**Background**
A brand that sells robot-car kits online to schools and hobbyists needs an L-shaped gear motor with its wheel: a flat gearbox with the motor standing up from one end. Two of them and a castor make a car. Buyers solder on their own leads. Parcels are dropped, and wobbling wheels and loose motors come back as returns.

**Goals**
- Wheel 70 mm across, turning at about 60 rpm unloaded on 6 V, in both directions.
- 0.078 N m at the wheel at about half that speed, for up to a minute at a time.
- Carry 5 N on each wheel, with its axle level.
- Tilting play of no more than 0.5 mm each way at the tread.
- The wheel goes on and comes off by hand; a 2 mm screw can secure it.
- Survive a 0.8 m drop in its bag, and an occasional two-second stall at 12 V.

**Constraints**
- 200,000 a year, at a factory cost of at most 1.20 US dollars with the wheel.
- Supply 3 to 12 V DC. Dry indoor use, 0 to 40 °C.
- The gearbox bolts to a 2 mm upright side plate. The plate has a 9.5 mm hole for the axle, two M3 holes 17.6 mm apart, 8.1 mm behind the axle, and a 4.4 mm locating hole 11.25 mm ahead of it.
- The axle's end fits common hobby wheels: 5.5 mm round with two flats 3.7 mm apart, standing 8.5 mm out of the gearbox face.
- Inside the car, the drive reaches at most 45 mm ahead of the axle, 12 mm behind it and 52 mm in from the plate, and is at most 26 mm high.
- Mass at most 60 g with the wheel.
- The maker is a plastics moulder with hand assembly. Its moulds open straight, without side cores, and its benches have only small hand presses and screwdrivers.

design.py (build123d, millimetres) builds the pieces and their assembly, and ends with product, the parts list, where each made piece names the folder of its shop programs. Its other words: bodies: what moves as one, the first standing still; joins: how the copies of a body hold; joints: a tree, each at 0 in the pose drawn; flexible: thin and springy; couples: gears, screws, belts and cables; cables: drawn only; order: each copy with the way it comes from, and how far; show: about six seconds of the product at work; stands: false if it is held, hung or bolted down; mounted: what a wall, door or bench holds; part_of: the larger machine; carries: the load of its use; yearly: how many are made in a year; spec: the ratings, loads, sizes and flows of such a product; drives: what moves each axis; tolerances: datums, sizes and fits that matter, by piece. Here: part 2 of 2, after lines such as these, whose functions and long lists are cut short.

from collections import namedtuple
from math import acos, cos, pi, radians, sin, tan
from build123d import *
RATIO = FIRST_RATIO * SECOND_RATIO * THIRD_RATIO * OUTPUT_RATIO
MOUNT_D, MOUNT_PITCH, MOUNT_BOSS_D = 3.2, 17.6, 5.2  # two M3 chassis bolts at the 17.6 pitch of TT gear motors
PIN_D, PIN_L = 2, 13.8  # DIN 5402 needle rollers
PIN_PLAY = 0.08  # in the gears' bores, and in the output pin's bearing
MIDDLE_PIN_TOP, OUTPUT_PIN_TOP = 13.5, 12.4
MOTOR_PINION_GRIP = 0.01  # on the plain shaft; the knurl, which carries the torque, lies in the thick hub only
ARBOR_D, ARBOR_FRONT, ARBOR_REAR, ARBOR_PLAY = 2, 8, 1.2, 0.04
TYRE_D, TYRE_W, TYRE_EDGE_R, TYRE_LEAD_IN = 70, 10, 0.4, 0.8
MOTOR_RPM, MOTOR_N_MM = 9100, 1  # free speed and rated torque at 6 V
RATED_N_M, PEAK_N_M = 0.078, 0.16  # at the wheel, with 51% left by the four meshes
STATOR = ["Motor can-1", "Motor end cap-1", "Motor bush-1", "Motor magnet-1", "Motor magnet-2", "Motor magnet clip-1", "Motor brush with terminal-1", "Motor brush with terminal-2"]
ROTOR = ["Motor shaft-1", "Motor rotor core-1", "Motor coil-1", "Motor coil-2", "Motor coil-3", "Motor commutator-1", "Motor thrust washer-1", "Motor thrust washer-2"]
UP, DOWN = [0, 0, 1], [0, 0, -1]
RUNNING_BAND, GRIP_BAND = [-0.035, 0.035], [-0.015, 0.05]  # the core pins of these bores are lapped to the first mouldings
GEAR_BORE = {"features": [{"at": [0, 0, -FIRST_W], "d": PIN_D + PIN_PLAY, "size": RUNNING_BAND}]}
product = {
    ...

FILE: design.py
    "order": [
        {"put": ["Motor housing-1"]},
        {"group": "motor", "steps": [{"put": STATOR + ROTOR}, {"put": ["Motor pinion-1"], "from": DOWN, "travel": 10}]},
        {"put": ["@motor"], "from": UP, "travel": 30},
        {"put": ["Strap-1"], "from": UP, "travel": 35},
        {"put": ["Strap screw-1", "Strap screw-2"], "from": UP, "travel": 35},
        # The housing is turned over onto an anvil. Each gear goes in free to turn and in sight, onto the pointed teeth of the pinion before it
        {"put": ["Gear pin-1", "Gear pin-2"], "from": DOWN, "travel": 20},
        {"put": ["First gear-1"], "from": DOWN, "travel": 20},
        {"put": ["Second gear-1"], "from": DOWN, "travel": 20},
        {"put": ["Third gear-1"], "from": DOWN, "travel": 20},
        {"put": ["Output gear-1"], "from": DOWN, "travel": 20},  # then teeth, pins, journal and thrust faces are greased; the grease isn't drawn
        {"put": ["Output housing-1"], "from": DOWN, "travel": 25},
        {"put": ["Case screw-1", "Case screw-2"], "from": DOWN, "travel": 20},
        {"group": "wheel", "steps": [{"put": ["Wheel centre-1"]}, {"put": ["Tyre-1"], "from": DOWN, "travel": 15}]},
        {"put": ["@wheel"], "from": DOWN, "travel": 15},
        {"put": ["Wheel screw-1"], "from": DOWN, "travel": 20},
    ],
    "show": [{"move": {"wheel": 720}, "seconds": 3.6, "steady": True}, {"move": {"wheel": 240}, "seconds": 2.4, "steady": True}],
    "stands": False,
    "mounted": ["Output housing-1"],  # the buyer's two bolts pass through both halves, and clamp this one to the chassis
    "part_of": "small robot car",
    "carries": [{"on": ["Tyre-1"], "newtons": 5, "way": [0, 1, 0]}],  # half a kilogram of robot on each wheel, whose axis lies level in use; an estimate
    "tolerances": {
        "First gear": GEAR_BORE,
        "Second gear": GEAR_BORE,
        "Third gear": GEAR_BORE,
        "Motor pinion": {"features": [{"at": [0, 0, 0], "d": ARBOR_D - MOTOR_PINION_GRIP, "size": GRIP_BAND}]},
        "Motor housing": {"features": [{"at": [0, 0, OUTPUT_PIN_TOP - 1], "d": PIN_D + PIN_PLAY, "size": RUNNING_BAND}]},
    },
    "spec": {
        "size": [None, TYRE_D, None],
        "grams": 50,
        "volts": 6,
        "mates": [["Output housing-1", f"holes {MOUNT_PITCH}"]],
        "work": [{"drive": "rotor", "by": "motor", "out": "wheel", "travel": 360 / RATIO, "newtons": 1000 * RATED_N_M, "rated": MOTOR_N_MM}],
        "loads": [{"joint": "wheel", "newton_metres": RATED_N_M}],
    },
}
